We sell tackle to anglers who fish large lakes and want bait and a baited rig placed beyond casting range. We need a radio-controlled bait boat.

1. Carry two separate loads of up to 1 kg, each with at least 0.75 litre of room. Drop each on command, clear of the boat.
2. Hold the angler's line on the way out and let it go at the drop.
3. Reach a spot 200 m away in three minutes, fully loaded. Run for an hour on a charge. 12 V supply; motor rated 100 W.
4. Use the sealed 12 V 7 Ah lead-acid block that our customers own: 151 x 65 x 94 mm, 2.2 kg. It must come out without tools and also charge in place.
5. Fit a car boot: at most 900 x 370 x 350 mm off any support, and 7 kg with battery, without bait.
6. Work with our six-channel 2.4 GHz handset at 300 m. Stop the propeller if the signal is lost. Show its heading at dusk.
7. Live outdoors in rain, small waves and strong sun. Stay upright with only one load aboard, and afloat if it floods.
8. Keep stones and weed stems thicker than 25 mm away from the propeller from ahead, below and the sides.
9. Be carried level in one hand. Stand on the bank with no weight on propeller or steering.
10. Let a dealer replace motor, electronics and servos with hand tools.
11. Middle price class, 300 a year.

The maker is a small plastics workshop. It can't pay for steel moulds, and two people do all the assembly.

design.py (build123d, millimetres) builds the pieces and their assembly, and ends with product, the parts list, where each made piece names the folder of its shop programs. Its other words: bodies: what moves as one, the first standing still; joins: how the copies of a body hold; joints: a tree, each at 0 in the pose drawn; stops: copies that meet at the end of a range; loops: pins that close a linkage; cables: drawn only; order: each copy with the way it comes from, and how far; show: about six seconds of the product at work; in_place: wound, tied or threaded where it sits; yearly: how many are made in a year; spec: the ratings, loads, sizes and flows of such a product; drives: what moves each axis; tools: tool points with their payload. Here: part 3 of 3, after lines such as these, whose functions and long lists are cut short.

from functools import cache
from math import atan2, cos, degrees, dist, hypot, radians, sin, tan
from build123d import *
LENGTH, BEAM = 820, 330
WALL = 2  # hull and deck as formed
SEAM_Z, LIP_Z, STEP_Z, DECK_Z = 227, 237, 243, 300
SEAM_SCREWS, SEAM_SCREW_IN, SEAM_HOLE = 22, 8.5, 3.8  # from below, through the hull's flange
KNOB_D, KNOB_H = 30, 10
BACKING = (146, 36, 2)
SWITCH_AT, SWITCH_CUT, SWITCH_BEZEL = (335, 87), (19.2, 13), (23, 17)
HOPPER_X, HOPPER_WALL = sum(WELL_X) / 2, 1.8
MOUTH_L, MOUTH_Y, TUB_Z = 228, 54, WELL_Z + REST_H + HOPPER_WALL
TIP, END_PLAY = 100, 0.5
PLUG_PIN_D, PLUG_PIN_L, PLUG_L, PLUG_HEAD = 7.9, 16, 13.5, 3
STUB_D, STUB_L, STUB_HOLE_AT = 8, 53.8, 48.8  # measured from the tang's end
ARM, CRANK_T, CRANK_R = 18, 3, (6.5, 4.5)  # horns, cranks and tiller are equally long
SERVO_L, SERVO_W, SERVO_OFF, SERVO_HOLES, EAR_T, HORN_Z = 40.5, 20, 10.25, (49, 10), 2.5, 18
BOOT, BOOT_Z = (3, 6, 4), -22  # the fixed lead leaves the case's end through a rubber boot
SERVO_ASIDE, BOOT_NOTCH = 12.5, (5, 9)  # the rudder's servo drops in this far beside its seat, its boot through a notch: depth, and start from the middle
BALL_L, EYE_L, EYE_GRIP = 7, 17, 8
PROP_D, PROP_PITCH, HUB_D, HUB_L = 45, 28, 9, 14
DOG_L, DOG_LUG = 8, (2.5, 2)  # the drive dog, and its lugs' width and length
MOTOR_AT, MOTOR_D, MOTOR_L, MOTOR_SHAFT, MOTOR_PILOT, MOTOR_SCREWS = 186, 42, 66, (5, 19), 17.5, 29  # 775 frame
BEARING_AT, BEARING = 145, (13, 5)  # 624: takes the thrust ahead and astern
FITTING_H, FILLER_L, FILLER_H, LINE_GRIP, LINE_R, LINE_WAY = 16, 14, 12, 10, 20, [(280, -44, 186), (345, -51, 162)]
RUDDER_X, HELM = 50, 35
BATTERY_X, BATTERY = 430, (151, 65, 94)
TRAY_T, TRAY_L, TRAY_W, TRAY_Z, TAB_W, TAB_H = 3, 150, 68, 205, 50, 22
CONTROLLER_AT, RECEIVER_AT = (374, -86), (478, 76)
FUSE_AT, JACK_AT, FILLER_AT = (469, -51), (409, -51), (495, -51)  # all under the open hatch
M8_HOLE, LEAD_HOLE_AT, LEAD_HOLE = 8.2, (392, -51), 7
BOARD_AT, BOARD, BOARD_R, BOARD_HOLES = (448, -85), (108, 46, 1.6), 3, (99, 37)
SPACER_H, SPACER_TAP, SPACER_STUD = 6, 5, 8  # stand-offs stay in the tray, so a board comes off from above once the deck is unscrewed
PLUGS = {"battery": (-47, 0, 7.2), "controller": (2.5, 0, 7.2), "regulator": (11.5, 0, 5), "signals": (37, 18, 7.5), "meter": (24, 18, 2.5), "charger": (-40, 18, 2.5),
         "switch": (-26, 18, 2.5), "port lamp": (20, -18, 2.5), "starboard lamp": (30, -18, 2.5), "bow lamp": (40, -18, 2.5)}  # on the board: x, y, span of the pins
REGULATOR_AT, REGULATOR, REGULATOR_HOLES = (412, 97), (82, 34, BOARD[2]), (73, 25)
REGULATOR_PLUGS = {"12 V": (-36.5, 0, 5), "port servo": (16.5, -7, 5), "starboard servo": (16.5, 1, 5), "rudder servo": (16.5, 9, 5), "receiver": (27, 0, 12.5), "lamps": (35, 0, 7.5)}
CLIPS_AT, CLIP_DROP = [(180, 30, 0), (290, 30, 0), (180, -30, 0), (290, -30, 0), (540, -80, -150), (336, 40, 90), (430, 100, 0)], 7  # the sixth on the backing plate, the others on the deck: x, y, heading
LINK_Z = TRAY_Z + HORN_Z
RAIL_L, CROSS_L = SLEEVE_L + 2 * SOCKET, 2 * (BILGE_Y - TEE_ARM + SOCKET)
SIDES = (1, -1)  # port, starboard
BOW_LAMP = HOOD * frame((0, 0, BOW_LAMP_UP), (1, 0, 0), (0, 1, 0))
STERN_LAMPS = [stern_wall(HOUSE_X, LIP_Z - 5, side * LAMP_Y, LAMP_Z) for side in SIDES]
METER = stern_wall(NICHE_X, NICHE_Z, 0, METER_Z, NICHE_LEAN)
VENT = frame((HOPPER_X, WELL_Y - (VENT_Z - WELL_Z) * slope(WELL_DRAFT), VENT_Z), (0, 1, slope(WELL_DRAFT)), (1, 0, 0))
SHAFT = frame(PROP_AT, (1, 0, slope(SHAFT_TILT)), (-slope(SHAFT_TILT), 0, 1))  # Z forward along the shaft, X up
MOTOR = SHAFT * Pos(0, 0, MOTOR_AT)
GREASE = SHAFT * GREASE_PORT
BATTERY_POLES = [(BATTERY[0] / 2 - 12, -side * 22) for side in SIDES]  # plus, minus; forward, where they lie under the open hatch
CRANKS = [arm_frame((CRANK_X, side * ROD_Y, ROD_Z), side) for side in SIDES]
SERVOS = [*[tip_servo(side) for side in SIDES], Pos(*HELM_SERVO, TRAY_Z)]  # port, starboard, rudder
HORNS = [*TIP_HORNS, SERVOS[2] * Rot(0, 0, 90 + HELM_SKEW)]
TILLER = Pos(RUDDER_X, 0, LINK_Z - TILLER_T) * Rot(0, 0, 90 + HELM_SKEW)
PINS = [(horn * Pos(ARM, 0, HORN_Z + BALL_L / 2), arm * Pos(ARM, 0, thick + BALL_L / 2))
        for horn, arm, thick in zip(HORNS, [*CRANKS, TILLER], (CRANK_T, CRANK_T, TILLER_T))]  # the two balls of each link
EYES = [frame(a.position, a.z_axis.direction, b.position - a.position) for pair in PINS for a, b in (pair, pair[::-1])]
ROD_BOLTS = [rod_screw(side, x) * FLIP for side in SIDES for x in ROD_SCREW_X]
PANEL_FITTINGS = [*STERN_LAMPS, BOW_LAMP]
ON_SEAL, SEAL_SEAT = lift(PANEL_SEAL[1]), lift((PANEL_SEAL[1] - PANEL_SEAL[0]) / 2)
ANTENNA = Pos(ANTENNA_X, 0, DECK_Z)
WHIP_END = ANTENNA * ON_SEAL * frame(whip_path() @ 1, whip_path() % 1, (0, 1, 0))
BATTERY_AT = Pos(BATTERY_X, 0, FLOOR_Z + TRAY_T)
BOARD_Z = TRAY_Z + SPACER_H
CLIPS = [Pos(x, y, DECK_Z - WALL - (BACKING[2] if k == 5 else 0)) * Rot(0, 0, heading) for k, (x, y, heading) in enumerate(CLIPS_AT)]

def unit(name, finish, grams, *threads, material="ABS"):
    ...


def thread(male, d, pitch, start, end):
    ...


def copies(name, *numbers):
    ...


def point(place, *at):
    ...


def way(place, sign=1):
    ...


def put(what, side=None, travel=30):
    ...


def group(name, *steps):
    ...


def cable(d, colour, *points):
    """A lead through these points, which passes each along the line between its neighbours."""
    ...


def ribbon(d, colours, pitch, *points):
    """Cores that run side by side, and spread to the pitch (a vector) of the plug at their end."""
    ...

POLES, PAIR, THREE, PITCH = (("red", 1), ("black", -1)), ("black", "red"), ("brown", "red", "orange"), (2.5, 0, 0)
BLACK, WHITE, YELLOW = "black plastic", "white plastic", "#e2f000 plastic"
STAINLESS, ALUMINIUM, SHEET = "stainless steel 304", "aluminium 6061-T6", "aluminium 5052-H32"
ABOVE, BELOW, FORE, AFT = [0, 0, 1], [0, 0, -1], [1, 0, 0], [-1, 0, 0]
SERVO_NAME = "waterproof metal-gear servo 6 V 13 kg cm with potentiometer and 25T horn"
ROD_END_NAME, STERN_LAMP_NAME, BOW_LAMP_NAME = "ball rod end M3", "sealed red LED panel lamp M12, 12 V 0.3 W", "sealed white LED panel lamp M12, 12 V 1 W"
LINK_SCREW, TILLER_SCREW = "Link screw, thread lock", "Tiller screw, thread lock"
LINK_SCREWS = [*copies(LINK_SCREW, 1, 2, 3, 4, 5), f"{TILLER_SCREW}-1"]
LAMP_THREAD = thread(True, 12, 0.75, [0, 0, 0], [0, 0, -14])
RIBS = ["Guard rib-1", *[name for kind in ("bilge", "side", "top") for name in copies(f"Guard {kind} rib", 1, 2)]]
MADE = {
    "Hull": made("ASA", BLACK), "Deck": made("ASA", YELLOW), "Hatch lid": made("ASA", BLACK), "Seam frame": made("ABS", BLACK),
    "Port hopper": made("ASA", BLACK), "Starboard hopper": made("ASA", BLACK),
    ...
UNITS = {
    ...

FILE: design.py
    "Drive dog": unit("drive dog 9 x 8, bore 4", "stainless steel", 3, thread(False, 3, 0.5, [HUB_D / 2, 0, DOG_L / 2], [2, 0, DOG_L / 2]), material=STAINLESS),
    "Shaft seal": unit("radial shaft seal 4 x 11 x 6, NBR, stainless spring", "black rubber", 0.8, material="rubber NBR"),
    "Snap ring": {**unit("snap ring SB 13 for bores", "stainless steel", 0.3, material="stainless spring steel 301"), "flexible": True},
    "Seal snap ring": {**unit("snap ring SB 11 for bores", "stainless steel", 0.2, material="stainless spring steel 301"), "flexible": True},
    "Grease fitting": unit("push-in fitting M5 for 4 mm tube, with seal", "nickel", 4, thread(True, 5, 0.8, [0, 0, 0], [0, 0, -4]), material="brass C360"),
    "Grease line": {**unit("nylon tube 4 x 2.5", "white plastic", 3, material="PA12"), "flexible": True},
    "Grease filler": unit("bulkhead push-in union M8 x 1 for 4 mm tube", "nickel", 8, thread(True, 8, 1, [0, 0, 0], [0, 0, -FILLER_L]), material="brass C360"),
    "Filler plug": unit("blanking plug 4 for push-in fittings", BLACK, 0.5, material="PA6"),
    "Servo": unit(SERVO_NAME, BLACK, 52), "Servo horn": unit(SERVO_NAME, "aluminium", 8, thread(False, 3, 0.5, [ARM, 0, HORN_Z], [ARM, 0, HORN_Z - CRANK_T]), material=ALUMINIUM),
    "Rod end": unit(ROD_END_NAME, BLACK, 0.6, thread(False, 3, 0.5, [EYE_L, 0, 0], [EYE_L - EYE_GRIP - 2, 0, 0]), material="PA6-GF30"),
    "Rod end ball": unit(ROD_END_NAME, "stainless steel", 0.7, material=STAINLESS),
    "Battery": unit("sealed lead-acid battery 12 V 7 Ah", "dark grey plastic", 2200),
    "Battery strap": {**unit("hook-and-loop strap 20 mm", "black fabric", 6, material="fabric"), "flexible": True},
    "Battery pad": unit("self-adhesive soft foam pad 20 x 12 x 4", "grey foam", 0.1, material="foam"),
    "Speed controller": unit("waterproof reversing brushed speed controller 12 V 60 A with failsafe", "blue plastic", 55),
    "Fuse": unit("sealed blade fuse holder with 30 A fuse", BLACK, 18),
    "Receiver": unit("six-channel 2.4 GHz radio receiver 6 V", BLACK, 15),
    "Main switch": unit("sealed rocker switch 12 V 20 A with boot", BLACK, 8),
    "Antenna": unit("2.4 GHz whip antenna, M6 panel mount", BLACK, 9, thread(True, 6, 1, [0, 0, 0], [0, 0, -9])),
    "Antenna cap": unit("vinyl end cap 5.5", "#e8401c plastic", 0.6, material="PVC"),
    "Stern lamp": unit(STERN_LAMP_NAME, BLACK, 5, LAMP_THREAD), "Stern lamp lens": unit(STERN_LAMP_NAME, "#f01428 plastic", 1, material="acrylic"),
    "Bow lamp": unit(BOW_LAMP_NAME, "chrome", 12, LAMP_THREAD, material=ALUMINIUM), "Bow lamp lens": unit(BOW_LAMP_NAME, "clear", 1.5, material="acrylic"),
    "Lamp nut": unit("panel nut M12 x 0.75", BLACK, 0.5, thread(False, 12, 0.75, [0, 0, 0], [0, 0, 3]), material="PA6"),
    "Voltmeter": unit("sealed round LED panel voltmeter 12 V 0.2 W", BLACK, 20, thread(True, 28.5, 1.5, [0, 0, 0], [0, 0, -24])),
    "Voltmeter nut": unit("ring nut 28.5 x 1.5", BLACK, 2, thread(False, 28.5, 1.5, [0, 0, 0], [0, 0, 6])),
    "Lamp gasket": unit("EPDM washer 12 x 17 x 1.5", "black rubber", 0.2, material="rubber"), "Antenna gasket": unit("EPDM washer 6 x 10 x 1.5", "black rubber", 0.1, material="rubber"),
    "Voltmeter gasket": unit("EPDM washer 28.5 x 37 x 1.5", "black rubber", 0.5, material="rubber"),
    "Switch gasket": unit("closed-cell EPDM foam gasket 23 x 17 x 1.5 for a rocker switch", "black foam", 0.1, material="foam"),
    "Hatch gasket": unit("self-adhesive hollow D profile 10 x 10 x 1.2, vented, soft EPDM sponge, 0.08 N/mm at 40 %", "black foam", 9, material="foam"),
    "Seam gasket": unit("self-adhesive closed-cell EPDM foam tape 3 x 3", "black foam", 3, material="foam"),
    "Vent patch": unit("self-adhesive ePTFE vent patch 12, IP67", BLACK, 0.1, material="fabric"),
    "Seam adhesive": unit("polyurethane marine adhesive", "black rubber", 55, material="rubber"), "Bow foam": unit("two-part polyurethane resin for closed-cell buoyancy foam", "white foam", 75, material="foam"),
    "Hatch knob": unit("fluted knob 30, M5 blind bush", BLACK, 8, thread(False, 5, 0.8, [0, 0, 0], [0, 0, KNOB_H - 1.5]), material="PA6-GF30"),
    "Cable clip": unit("self-adhesive cable clip 8", WHITE, 0.6, material="PA6"),
    "Board spacer": unit("brass hexagon stand-off M3 x 6, male and female", "brass", 1.3, thread(True, 3, 0.5, [0, 0, 0], [0, 0, -SPACER_STUD]),
                         thread(False, 3, 0.5, [0, 0, SPACER_H], [0, 0, SPACER_H - SPACER_TAP]), material="brass C360"),
    "Stand tee": unit("PVC socket tee 20", WHITE, 28, material="PVC"), "Stand elbow": unit("PVC socket elbow 20", WHITE, 22, material="PVC")}
A2 = {"material": STAINLESS, "finish": "stainless steel"}
SCREWS = {
    "ISO4017 M5x20": ["Hatch stud"], "ISO4035 M5": ["Stud nut"], "ISO4035 M6": ["Antenna nut"], "ISO4035 M8x1": ["Panel nut"],
    "ISO7380 M5x12": ["Handle screw"], "ISO4762 M4x10": ["Motor screw"], "ISO7380 M4x8": ["Bed screw"],
    "ISO7380 M3x6": ["Seam screw", "Crank screw", "Bracket screw", "Rudder servo screw", "Board screw"], "ISO7380 M3x10": ["Servo screw", "Guard screw"], "ISO7380 M3x18": ["Hopper screw"],
    "ISO4762 M3x10": [LINK_SCREW], "ISO4762 M3x12": [TILLER_SCREW], "ISO4026 M3x5": ["Set screw"], "ISO2338 2x8": ["Rudder pin"],
    "ISO10511 M3": ["Hopper nut", "Servo nut", "Board nut"], "ISO4032 M3": ["Jam nut"], "ROD M3x32": ["Hopper push rod"],
    "ISO10511 M4": ["Propeller lock nut"], "ISO4026 M3x3": ["Dog screw"], "DIN6799 3.2": ["Shaft clip"],
    "ISO7089 M3": ["Hopper washer", "Crank washer"]}
SMALL_PARTS = {
    "INSERT M5x8": ["Handle insert"], "INSERT M4x6": ["Insert"], "INSERT M3x6": ["Pad insert"], "INSERT M3x4": ["Seam insert", "Bracket insert"], "INSERT M3x3": ["Tray insert"],
    "FOOT 10x3": ["Rest pad"], "NYLON M4": ["Thrust washer"], "NYLON M5": ["Stud washer"], "JACK 5.5x2.1": ["Charging socket"],
    "BEARING 624": ["Bearing outer ring", "Bearing inner ring"], "ORING 4x1.5": ["Rudder seal"], "ORING 5.5x1.5": ["Stub seal"]}

AXES = ["port hopper", "starboard hopper", "rudder"]
AXIS_AT = [point(CRANKS[0], 0, 0, 0), point(CRANKS[1], 0, 0, 0), [RUDDER_X, 0, LINK_Z]]
AXIS_WAY, AXIS_RANGE = [AFT, FORE, ABOVE], [[0, TIP], [0, TIP], [-HELM, HELM]]
BODIES = {"boat": ["Hull-1"],
          "propeller": ["Motor rotor-1", "Coupling-1", *copies("Set screw", 2, 3), "Propeller shaft-1", "Propeller-1", "Propeller lock nut-1", "Drive dog-1", "Dog screw-1",
                        "Bearing inner ring-1", *copies("Shaft clip", 1, 2)],
          "rudder": ["Rudder blade-1", "Rudder stock-1", "Rudder pin-1", "Tiller-1", "Set screw-1"]}
for k, name in enumerate(AXES, 1):
    if name != "rudder":
        BODIES[name] = [f"{name.capitalize()}-1", *[f"{piece}-{k}" for piece in ("Hinge saddle", "Hinge rod", "Drive stub", "Stub seal", "Crank", "Crank washer", "Crank screw")],
                        *[f"{piece}-{n}" for piece in ("Hopper screw", "Hopper washer", "Hopper nut", "Line grip") for n in (2 * k - 1, 2 * k)]]
    BODIES[name] += [f"Rod end ball-{2 * k}", LINK_SCREWS[2 * k - 1]]
    BODIES[f"{name} horn"] = [f"Servo horn-{k}", f"Rod end ball-{2 * k - 1}", LINK_SCREWS[2 * k - 2]]
    BODIES[f"{name} link"] = [["Hopper push rod-1", "Hopper push rod-2", "Rudder push rod-1"][k - 1], *copies("Rod end", 2 * k - 1, 2 * k), *copies("Jam nut", 2 * k - 1, 2 * k)]


def link_steps(k):
    """Two rod ends are screwed onto a push rod and locked, and their balls onto horn and crank."""
    ends, out = (2 * k - 1, 2 * k), way(EYES[2 * k - 1])
    return [group(f"link {k}", put(BODIES[f"{AXES[k - 1]} link"][0]),
                  *[put(what, [round(-v, 5) for v in EYES[n - 1].x_axis.direction], 12) for n in ends for what in (f"Jam nut-{n}", [f"Rod end-{n}", f"Rod end ball-{n}"])]),
            put(f"@link {k}", out, 6), put([LINK_SCREWS[n - 1] for n in ends], out, 14)]


def servo_steps(k):
    """A hopper's servo is bolted to its bracket, and the bracket screwed under its pad."""
    bolts = range(4 * k - 3, 4 * k + 1)
    return [group(f"servo pad {k}", put(f"Servo pad-{k}"), put(copies("Bracket insert", *bolts), BELOW, 6)), put(f"@servo pad {k}", BELOW),
            group(f"servo {k}", put(f"Servo bracket-{k}"), put([f"Servo-{k}", f"Servo horn-{k}"], BELOW), put(copies("Servo screw", *bolts), FORE, 14), put(copies("Servo nut", *bolts), AFT, 10)),
            put(f"@servo {k}", BELOW), put(copies("Bracket screw", *bolts), BELOW, 8)]

def hopper_steps(k):
    """The hopper drops into its well; the stub and the plug then enter its rod from inside the deck, and line up bush and blocks before their glue sets."""
    name, aft, fore, out = AXES[k - 1], 2 * k - 1, 2 * k, way(ROD_BOLTS[2 * k - 1], -1)
    bolt = lambda n: [put(f"Hopper screw-{n}", out, 19), put(f"Hopper washer-{n}", [-v for v in out], 8), put(f"Hopper nut-{n}", [-v for v in out], 8)]
    return [put(f"Bush block-{aft}", AFT, 10), put(f"Bush block-{fore}", FORE, 10), put(f"Hinge bush-{k}", AFT, 12), put(copies("Rest pad", aft, fore), ABOVE),
            group(name, put(f"{name.capitalize()}-1"), *[put(f"Line grip-{n}", BELOW, 8) for n in (aft, fore)], put(f"Hinge saddle-{k}", out, 15), put(f"Hinge rod-{k}", out, 15), *bolt(aft)),
            put(f"@{name}", ABOVE, 60),
            group(f"stub {k}", put(f"Drive stub-{k}"), {"put": [f"Stub seal-{k}"], "in_place": "opened"}, put(f"Crank-{k}", FORE, 6),
                  put(f"Crank washer-{k}", FORE, 6), put(f"Crank screw-{k}", FORE, 8)),
            {"put": [f"@stub {k}"], "path": [[STUB_L - 2, 0, 0], [15, -SIDES[k - 1] * 25, 0], [0, 0, -80]]}, put(f"Pivot plug-{k}", AFT, PLUG_L + PLUG_PIN_L), *bolt(fore), *link_steps(k)]


def plugged(name, pole=0):
    """A lead's way straight down into a plug on one of the boards; pole 1 is plus, -1 minus."""
    at, (x, y, span) = (BOARD_AT, PLUGS[name]) if name in PLUGS else (REGULATOR_AT, REGULATOR_PLUGS[name])
    return [(at[0] + x, at[1] + y + pole * span / 2, BOARD_Z + BOARD[2] + up) for up in (22, 10, 0)]


def slack(y, z, back):
    """A bight toward the bow, which lets the deck be lifted and a lead be unplugged; it comes back this far across and 18 lower."""
    return [(520, y, z), (590, y * 0.8, z - 4), (604, y * 0.8 + back / 2, z - 12), (588, y * 0.8 + back, z - 18), (520, y + back, z - 18)]


def on_tray(at, x, y, z):
    return (at[0] + x, at[1] + y, TRAY_Z + z)


def behind(place, depth):
    """A lead's way out of the back of a panel fitting."""
    return [point(place * ON_SEAL, 0, 0, -depth - more) for more in (0, 8)]


def from_boot(k, *steps):
    """A lead's way from a servo's boot, through points along the servo's own axes."""
    return [point(SERVOS[k], SERVO_OFF + SERVO_L / 2 + BOOT[0] + x, y, BOOT_Z + z) for x, y, z in ((0, 0, 0), *steps)]


def servo_tail(k):
    """A lead's way out of a hopper's servo, and up past its bracket."""
    return from_boot(k, (6, -SIDES[k] * 2, 0), (11, -SIDES[k] * 17, 0))


def clipped(k, across=0, up=0):
    """A lead's way through a clip."""
    return [point(CLIPS[k], along, across, up - CLIP_DROP) for along in (-8, 8)]


def over_helm(across, up):
    """A lead's way forward through the two clips that hold it clear of the rudder's horn and push rod."""
    return [*clipped(5, across, up), (354 - across, 70 + across, DECK_Z - WALL - BACKING[2] - CLIP_DROP + up), *clipped(6, across, up)]


def channel(k, pin=0):
    """A lead's way straight down into a socket of the receiver; pin -1 is ground, 0 plus and 1 the signal."""
    return [on_tray(RECEIVER_AT, pin * PITCH[0] - 14, 3 * k - 9, z) for z in (33, 23, 15)]


UP_SHAFT, DOWN_SHAFT, SEAM = way(SHAFT), way(SHAFT, -1), range(1, SEAM_SCREWS + 1)
HUB_CORES = [("black", 6, -1), ("white", 4, 1), ("white", 2, 1), ("white", 3, 1), ("white", 0, 1), ("red", 6, 0)]  # colour, and the receiver's socket and pin
PLUS, MINUS = (point(BATTERY_AT, x, y, BATTERY[2] + 6) for x, y in BATTERY_POLES)

product = {
    "name": "Radio-controlled bait boat with two tipping hoppers",
    "yearly": 300,
    "pieces": {**{name: {"folder": name.lower().replace(" ", "_"), **piece} for name, piece in MADE.items()}, **UNITS,
               **{name: {"bought": size, **A2} for size, names in SCREWS.items() for name in names},
               **{name: {"bought": size} for size, names in SMALL_PARTS.items() for name in names}},
    "bodies": BODIES,
    "joins": [
        ["Seam adhesive-1", "Deck-1", "glue"], ["Seam frame-1", "Seam adhesive-1", "glue"], ["Seam gasket-1", "Seam frame-1", "glue"],
        ["Handle-1", "Deck-1", "glue"],  # bedded in sealant, which shuts its screws' holes; the screws carry the load
        ["Hatch gasket-1", "Deck-1", "glue"], ["Main switch-1", "Deck-1", "snap"], ["Antenna cap-1", "Antenna-1", "glue"],
        *[[f"{lamp} lamp lens-{k}", f"{lamp} lamp-{k}", "glue"] for lamp, k in (("Stern", 1), ("Stern", 2), ("Bow", 1))],  # potted by the lamp's maker
        *[[name, "Deck-1", "glue"] for piece in ("Servo pad", "Flotation block") for name in copies(piece, 1, 2)],
        *[[f"{piece}-{k}", f"Bush block-{2 * k - aft}", "glue"] for aft, piece in enumerate(("Hinge bush", "Pivot plug")) for k in (1, 2)],
        *[[name, "Deck-1", "glue"] for name in (*copies("Cable clip", 1, 2, 3, 4, 5, 7), "Vent patch-1", *copies("Rest pad", 1, 2, 3, 4), *copies("Bush block", 1, 2, 3, 4))],
        ["Cable clip-6", "Backing plate-1", "glue"],
        *[[name, f"{hopper.capitalize()}-1", "glue"] for k, hopper in enumerate(AXES[:2], 1) for name in (f"Hinge saddle-{k}", *copies("Line grip", 2 * k - 1, 2 * k))],
        *[[name, "Hull-1", "glue"] for name in ("Rudder post-1", "Rudder knee-1", "Shaft log-1", "Motor bed-1", "Battery tray-1", "Bow foam-1", *copies("Guard pad", 1, 2))],
        ["Rudder tube-1", "Rudder post-1", "glue"], ["Rudder knee-1", "Rudder post-1", "glue"], ["Stern tube-1", "Shaft log-1", "glue"],
        ["Rudder blade-1", "Rudder stock-1", "glue"], ["Rudder pin-1", "Rudder stock-1", "glue"],  # epoxy fills the play round stock and pin
        ["Shaft bush-1", "Stern tube-1", "glue"], ["Stern tube-1", "Bearing housing-1", "glue"],  # retaining compound
        ["Shaft seal-1", "Bearing housing-1", "press"], ["Bearing outer ring-1", "Bearing housing-1", "press"], ["Bearing inner ring-1", "Propeller shaft-1", "press"],
        *[[name, "Bearing housing-1", "snap"] for name in ("Snap ring-1", "Seal snap ring-1")], *[[name, "Propeller shaft-1", "snap"] for name in copies("Shaft clip", 1, 2)],
        ["Grease line-1", "Grease fitting-1", "press"], ["Grease line-1", "Grease filler-1", "press"], ["Filler plug-1", "Grease filler-1", "press"],
        # The knurled inserts are melted in with a hot tip, not pressed cold
        *[[name, "Handle-1", "press"] for name in copies("Handle insert", 1, 2)], *[[f"Pad insert-{n}", f"Guard pad-{2 - n % 2}", "press"] for n in (1, 2, 3, 4)],
        *[[name, "Motor bed-1", "press"] for name in copies("Insert", 1, 2)], *[[name, "Battery tray-1", "press"] for name in copies("Tray insert", 1, 2, 3, 4)],
        *[[f"Bracket insert-{n}", f"Servo pad-{(n + 3) // 4}", "press"] for n in range(1, 9)], *[[name, "Seam frame-1", "press"] for name in copies("Seam insert", *SEAM)],
        *[[rib, hoop, "weld"] for rib in RIBS for hoop in copies("Guard hoop", 1, 2)],  # resistance welds
        *[[name, "Battery tray-1", "glue"] for name in ("Speed controller-1", "Fuse-1", "Receiver-1", *copies("Battery pad", 1, 2))],  # on adhesive tape
        ["Battery strap-1", "Battery tray-1", "tie"],  # threaded through the slots and shut by hook and loop
        *[[f"Stand {pipe}", f"Stand {fitting}", "glue"] for n in (1, 2, 3, 4) for pipe, fitting in (
            (f"leg-{n}", f"tee-{n}"), (f"leg-{n}", f"elbow-{n}"), (f"rail-{(n + 1) // 2}", f"elbow-{n}"), (f"cross pipe-{2 - n % 2}", f"tee-{n}"))],
        *[["Hull-1", name, "rests"] for name in copies("Stand sleeve", 1, 2)]],
    "joints": [
        {"name": "propeller", "type": "hinge", "on": "boat", "moves": "propeller", "at": point(SHAFT, 0, 0, BEARING_AT + BEARING[1] / 2), "axis": DOWN_SHAFT},
        *[joint for k, name in enumerate(AXES) for joint in (
            {"name": name, "type": "hinge", "on": "boat", "moves": name, "at": AXIS_AT[k], "axis": AXIS_WAY[k], "range": AXIS_RANGE[k]},
            {"name": f"{name} horn", "type": "hinge", "on": "boat", "moves": f"{name} horn", "at": point(HORNS[k], 0, 0, 10), "axis": AXIS_WAY[k]},
            {"name": f"{name} link", "type": "hinge", "on": f"{name} horn", "moves": f"{name} link", "at": point(PINS[k][0], 0, 0, 0), "axis": AXIS_WAY[k]})]],
    "stops": [{"joint": name, "at": 0, "between": [f"{name.capitalize()}-1", f"Rest pad-{2 * k}"]} for k, name in enumerate(AXES[:2], 1)],
    "loops": [{"between": [f"{name} link", name], "type": "ball", "at": point(PINS[k][1], 0, 0, 0), "axis": AXIS_WAY[k]} for k, name in enumerate(AXES)],
    # 100 W is the motor's rating. The 45 x 28 propeller takes 38 W of it at full speed: 55 W and 4.5 A from the battery, which lasts an hour, and 14 W of heat in the can.
    # The handset slows the hoppers' servos, and sets each servo's end points.
    "drives": [{"joint": "propeller", "by": ["Motor-1", "Motor rotor-1"], "rated": 0.145, "peak": 0.45, "speed": 6600 * 6},
               *[{"joint": name, "by": [f"Servo-{k}", f"Servo horn-{k}"], "rated": 0.6, "peak": 1.27, "speed": speed}
                 for k, (name, speed) in enumerate(zip(AXES, (90, 90, 300)), 1)]],
    "tools": [{"on": f"{name.capitalize()}-1", "at": [HOPPER_X, side * 95, TUB_Z], "payload_kg": 1} for name, side in zip(AXES, SIDES)],
    # 12 V rail: battery, 30 A fuse, and the board's 40 A relay; 2.5 mm2 leads and XT60 plugs. The main switch (the stop: it cuts every drive) carries only the relay's coil,
    #   which a diode keeps off if the battery's leads are swapped. The charging socket hangs on the battery's side, behind its own 2 A resettable fuse.
    #   From the relay: through a 10 A self-resetting breaker the 60 A controller and the motor (4.5 A under way, 11 A at its rating, 31 A stalled: the breaker opens in seconds,
    #   and radio, rudder, hoppers and lamps stay live), through a 4 A fuse the regulator board (XT30, 2.8 A), and through a 0.5 A fuse the voltmeter and three lamps.
    # 6 V rail, 5 A: the regulator board feeds each servo (1.5 A at stall) by a socket of its own, and the receiver (0.1 A).
    # Signals: receiver to controller (throttle and ground only) and to the regulator board, which hands them on to the servos and to the lamps' controller; aerial by coax.
    # The board makes its own 5 V, 20 mA. No lead crosses a joint. Each lead from the deck has slack and a plug.
    "cables": [
        cable(3.5, "red", PLUS, (PLUS[0], PLUS[1] - 1, 244), (490, -36, 254), (485, -49, 243), on_tray(FUSE_AT, 14.5, 0, 26), on_tray(FUSE_AT, 14.5, 0, 12)),
        cable(3.5, "red", on_tray(FUSE_AT, -14.5, 0, 12), on_tray(FUSE_AT, -17, 0, 32), (442, -60, 254), (414, -77, 254), *plugged("battery", 1)),
        cable(3.5, "black", MINUS, (MINUS[0], MINUS[1] - 1, 246), (490, 2, 262), (480, -40, 265), (446, -74, 264), (412, -87, 260), *plugged("battery", -1)),
        *[cable(3.5, colour, on_tray(CONTROLLER_AT, 16.5, pole * 3 - 15, 16), on_tray(CONTROLLER_AT, 19, pole * 3 - 15, 32), (405, pole * 3 - 101, 251), (436, pole * 3.6 - 91, 251), *plugged("controller", pole))
          for colour, pole in POLES],
        cable(3.5, "yellow", on_tray(CONTROLLER_AT, -18, 10, 9), (347, -74, 213), (339, -52, 204), (349, -30, 188), point(MOTOR, 0, 15, MOTOR_L + 5)),
        cable(3.5, "blue", on_tray(CONTROLLER_AT, -18, 0, 9), (342, -82, 215), (332, -45, 216), (338, 10, 208), (347, 25, 191), point(MOTOR, 0, -15, MOTOR_L + 5)),
        *ribbon(1.3, PAIR[::-1], PITCH, on_tray(JACK_AT, 0, 0, -13), on_tray(JACK_AT, -1, 0, -19), on_tray(LEAD_HOLE_AT, 8, 0, -25), on_tray(LEAD_HOLE_AT, 0, 0, -16),
                on_tray(LEAD_HOLE_AT, 0, 0, -5), on_tray(LEAD_HOLE_AT, 0, 0, 8), (394, -54, 234), (402, -63, 244), *plugged("charger")),
        *[cable(1.3, "red", (SWITCH_AT[0] + 4 * k, SWITCH_AT[1], DECK_Z - 19), (SWITCH_AT[0] + 4 * k, SWITCH_AT[1] - 1, DECK_Z - 30), (336 + k, 70, 264), *clipped(5, -k, -2.5)[::-1], (336 + k, 0, 266), (348 + k, -52 + k, 276),
                (420, -76 + k, 282), *slack(k - 72, 280, 12), (450, k - 62, 266), (428, k - 65, 250), *[(x + k * PITCH[0] / 2, y, z) for x, y, z in plugged("switch")]) for k in (-1, 1)],
        cable(1.2, "grey", on_tray(RECEIVER_AT, 14, 0, 13), on_tray(RECEIVER_AT, 14, 0, 28), *slack(70, 272, 12)[::-1], *over_helm(0, 2.2)[::-1], (328, 20, 287), (310, 18, 278), (278, 3, 277), *behind(ANTENNA, 9)[::-1]),
        *[cable(2, colour, *plugged("regulator", pole)[::-1], *[(x - pole, y + pole, z + pole) for x, y, z in ((448, -92, 262), (372, -84, 258), (343, -40, 254), (342, 30, 252), (352, 76, 254), (370, 95, 248))],
                *plugged("12 V", pole)) for colour, pole in POLES],
        *[cable(1.2, colour, *plugged("receiver", (core - 2.5) / 2.5)[::-1], (450, 84 + 2 * core, 246), *channel(socket, pin)) for core, (colour, socket, pin) in enumerate(HUB_CORES)],
        *ribbon(1.2, THREE[::2], (5, 0, 0), on_tray(CONTROLLER_AT, -13, 20, 17), on_tray(CONTROLLER_AT, -13, 20, 30), (376, -72, 256), (430, -84, 268), (510, -76, 250),
                (540, -46, 238), (549, 0, 238), (538, 48, 238), (496, 62, 252), (474, 67, 254), *channel(1)),
        *ribbon(1.2, THREE, PITCH, *from_boot(2, (6, 2, 0), (7, 11, 3), (-2, 16, 12), (-3, 16, 22), (-2, 16, 36)), (420, 77, 240), (427, 94, 250), *plugged("rudder servo")),
        *ribbon(1.2, THREE, PITCH, *servo_tail(0), (281, 48, 240), (300, 22, 254), (325, 14, 277), *over_helm(1.4, 0), *slack(84, 268, 10), (448, 92, 254), *plugged("port servo")),
        *ribbon(1.2, THREE, PITCH, *servo_tail(1), (298, -56, 237), (320, -30, 250), (327, 4, 274), *over_helm(-1.8, 0), *slack(92, 276, 10), (448, 101, 260), *plugged("starboard servo")),
        *[cable(1.2, colour, *[(x + k * PITCH[0], y, z) for x, y, z in plugged("signals")[::-1]], (498, -64 + k, 246), (534 - k, -50 + k, 245), (546 - k, 0, 245), (536 - k, 52 - k, 245),
                (500, 90 - k, 246), (460, 97 + k, 246), *plugged("lamps", k / 1.5)) for k, colour in zip((-1.5, -0.5, 0.5, 1.5), ("black", "white", "white", "white"))],
        *ribbon(1.3, PAIR[::-1], PITCH, *behind(METER, 24), (110, -18, 284), *clipped(2, 1.5), *clipped(3, 1.5), (346, -42, 288), (420, -70, 288), *slack(-66, 286, 10), (484, -62, 258), *plugged("meter")),
        *[core for place, side, name in zip(STERN_LAMPS, SIDES, ("port lamp", "starboard lamp")) for core in ribbon(
            1.3, PAIR, PITCH, *behind(place, 14), (46, side * 100, 277), (50, side * 60, 280), (75, side * 32, 284), *clipped(1 - side, -1.5), *clipped(2 - side, -1.5),
            (322, side * 22 - 10, 286), (350, -50, 285), (420, 3 * side - 87, 278), *slack(3 * side - 87, 272, -10), (484 - 5 * side, -102, 250), *plugged(name))],
        *ribbon(1.3, PAIR, PITCH, *behind(BOW_LAMP, 14), (620, -18, 286), *clipped(4), (490, -106, 280), (420, -112, 272), (406, -112, 260), (420, -112, 248), (476, -108, 248), *plugged("bow lamp"))],
    # Set screws and the screws of cranks, links, motor, bed and guard carry a dry thread-locking patch.
    "order": [
        put(copies("Stand cross pipe", 1, 2)), put(copies("Stand tee", 1, 2), [0, 1, 0]), put(copies("Stand tee", 3, 4), [0, -1, 0]), put(copies("Stand leg", 1, 2, 3, 4), ABOVE),
        *[step for k in (1, 2) for step in (
            group(f"rail {k}", put(f"Stand rail-{k}"), put(f"Stand sleeve-{k}", FORE, RAIL_L), put(f"Stand elbow-{2 * k - 1}", AFT), put(f"Stand elbow-{2 * k}", FORE)),
            put(f"@rail {k}", ABOVE))],
        group("hull",
              put("Hull-1"),
              *[step for k in (1, 2) for step in (group(f"pad {k}", put(f"Guard pad-{k}"), put(copies("Pad insert", k, k + 2), BELOW, 8)), put(f"@pad {k}", ABOVE, 100))],
              put("Rudder post-1", ABOVE, 100), put("Rudder knee-1", ABOVE, 40), put("Rudder tube-1", ABOVE, 100), {"put": ["Bow foam-1"], "in_place": "poured"},
              group("drive",  # built on the bench and bonded in as one, so that the hull has no say in how motor and shaft line up
                    put("Bearing housing-1"), put("Shaft seal-1", UP_SHAFT, 50), put("Seal snap ring-1", UP_SHAFT, 45),
                    group("stern tube", put("Stern tube-1"), put("Shaft bush-1", DOWN_SHAFT, 12)), put("@stern tube", DOWN_SHAFT, 12),
                    group("shaft", put("Propeller shaft-1"), put("Shaft clip-1", way(GREASE, -1), 8), put(["Bearing outer ring-1", "Bearing inner ring-1"], UP_SHAFT, 20), put("Shaft clip-2", way(GREASE, -1), 8)),
                    put("@shaft", UP_SHAFT, 200), put("Snap ring-1", UP_SHAFT, 36), put("Coupling-1", UP_SHAFT, 35), put("Set screw-2", way(GREASE), 8),
                    put("Motor bracket-1", UP_SHAFT, 10), put(["Motor-1", "Motor rotor-1"], UP_SHAFT, 25), put(copies("Motor screw", 1, 2), DOWN_SHAFT, 12), put("Set screw-3", way(GREASE), 8),
                    group("bed", put("Motor bed-1"), put(copies("Insert", 1, 2), ABOVE, 8)), put("@bed", BELOW, 10), put(copies("Bed screw", 1, 2), ABOVE, 10),
                    put("Grease fitting-1", way(GREASE), 6), put("Shaft log-1", DOWN_SHAFT, 135)),
              {"put": ["@drive"], "path": [[0, 0, 2.5], [round(85 * v, 3) for v in UP_SHAFT], [0, 0, 110]]},
              *[put(name, DOWN_SHAFT, 30) for name in ("Drive dog-1", "Propeller-1", "Propeller lock nut-1")], put("Dog screw-1", way(GREASE), 6),
              group("guard", put(copies("Guard hoop", 1, 2)), put(RIBS[:3], BELOW, 10), put(RIBS[3::2], [0, 1, 0], 10), put(RIBS[4::2], [0, -1, 0], 10)),
              put("@guard", BELOW, 60), put(copies("Guard screw", 1, 2, 3, 4), BELOW, 14),
              group("rudder", put("Rudder blade-1"), put("Rudder stock-1", ABOVE, 40), put("Rudder pin-1", [0, 1, 0], 10)), put("@rudder", BELOW, 85),
              *[put(name, ABOVE, 15) for name in ("Rudder seal-1", "Thrust washer-1", "Tiller-1")], put("Set screw-1", [round(-v, 5) for v in TILLER.y_axis.direction], 8),
              group("tray", put("Battery tray-1"), put("Battery pad-1", FORE, 10), put("Battery pad-2", AFT, 10), put(copies("Tray insert", 1, 2, 3, 4), ABOVE, 6),
                    put(["Charging socket-1", "Grease filler-1"], ABOVE, 16), put(copies("Panel nut", 1, 2), BELOW, 14),
                    put(["Speed controller-1", "Fuse-1", "Receiver-1", *copies("Board spacer", *range(1, 9))], ABOVE),
                    put(copies("Board nut", *range(1, 9)), BELOW, 10), put(["Power and lamp board-1", "Regulator board-1"], ABOVE), put(copies("Board screw", *range(1, 9)), ABOVE, 10),
                    {"put": ["Servo-3", "Servo horn-3"], "path": [[0, SERVO_ASIDE, 0], [0, 0, 35]]}, put(copies("Rudder servo screw", 1, 2, 3, 4), ABOVE, 10)),
              put("@tray", ABOVE, 110), {"put": ["Grease line-1"], "in_place": "threaded"}, put("Filler plug-1", ABOVE, 12), *link_steps(3)),
        put("@hull", ABOVE, 100),
        group("deck",
              put("Deck-1"), {"put": ["Seam adhesive-1"], "in_place": "poured"},  # gunned into the upturned lip
              group("frame", put("Seam frame-1"), put(copies("Seam insert", *SEAM), BELOW, 6), put("Seam gasket-1", BELOW, 6)), put("@frame", BELOW, 12),
              put(copies("Stud washer", 1, 2, 3), BELOW), put(copies("Hatch stud", 1, 2, 3), BELOW), put(copies("Stud washer", 4, 5, 6), ABOVE, 20),
              put(copies("Stud nut", 1, 2, 3), ABOVE, 20), put(copies("Stud nut", 4, 5, 6), ABOVE, 20), put("Hatch gasket-1", ABOVE, 20), put("Vent patch-1", way(VENT), 10),
              group("handle", put("Handle-1"), put(copies("Handle insert", 1, 2), BELOW, 10)), put("@handle", ABOVE), put("Backing plate-1", BELOW), put(copies("Handle screw", 1, 2), BELOW, 15),
              put("Antenna gasket-1", ABOVE, 5), put("Antenna-1", ABOVE, 12), put("Antenna nut-1", BELOW, 10), put("Antenna cap-1", way(WHIP_END), 6), put("Switch gasket-1", ABOVE, 5), put("Main switch-1", ABOVE),
              *[step for k, place in enumerate(PANEL_FITTINGS, 1) for step in (
                  put(f"Lamp gasket-{k}", way(place), 5), put(["Bow lamp-1", "Bow lamp lens-1"] if k == 3 else [f"Stern lamp-{k}", f"Stern lamp lens-{k}"], way(place), 16), put(f"Lamp nut-{k}", way(place, -1), 14))],
              put("Voltmeter gasket-1", way(METER), 5), put("Voltmeter-1", way(METER)), put("Voltmeter nut-1", way(METER, -1), 25),
              *servo_steps(1), *servo_steps(2), *hopper_steps(1), *hopper_steps(2), put(copies("Flotation block", 1, 2), BELOW), put(copies("Cable clip", 1, 2, 3, 4, 5, 6, 7), BELOW)),
        put("@deck", ABOVE, 80), put(copies("Seam screw", *SEAM), BELOW, 8),
        {"put": ["Battery-1"], "path": [[0, 0, 25], [33, 0, 0], [0, 0, 170]]}, {"put": ["Battery strap-1"], "in_place": "threaded"},
        put("Hatch lid-1", ABOVE, 35), put(copies("Hatch knob", 1, 2, 3), ABOVE, 12)],
    "show": [{"light": True, "seconds": 0.5}, {"move": {"propeller": 1080, "rudder": HELM}, "seconds": 1}, {"move": {"propeller": 2160, "rudder": -HELM}, "seconds": 1},
             {"move": {"propeller": 2880, "rudder": 0}, "seconds": 0.7}, {"move": {"starboard hopper": TIP}, "seconds": 1.2},
             {"move": {"starboard hopper": 0, "port hopper": TIP}, "seconds": 1.2}, {"move": {"port hopper": 0, "propeller": 3960}, "seconds": 1.2}],
    "spec": {"size": [LENGTH, BEAM, None], "grams": 5800 + 450,
             "volts": 12, "watts": 100, "run_hours": 1, "use": "outdoor, wet"},
}
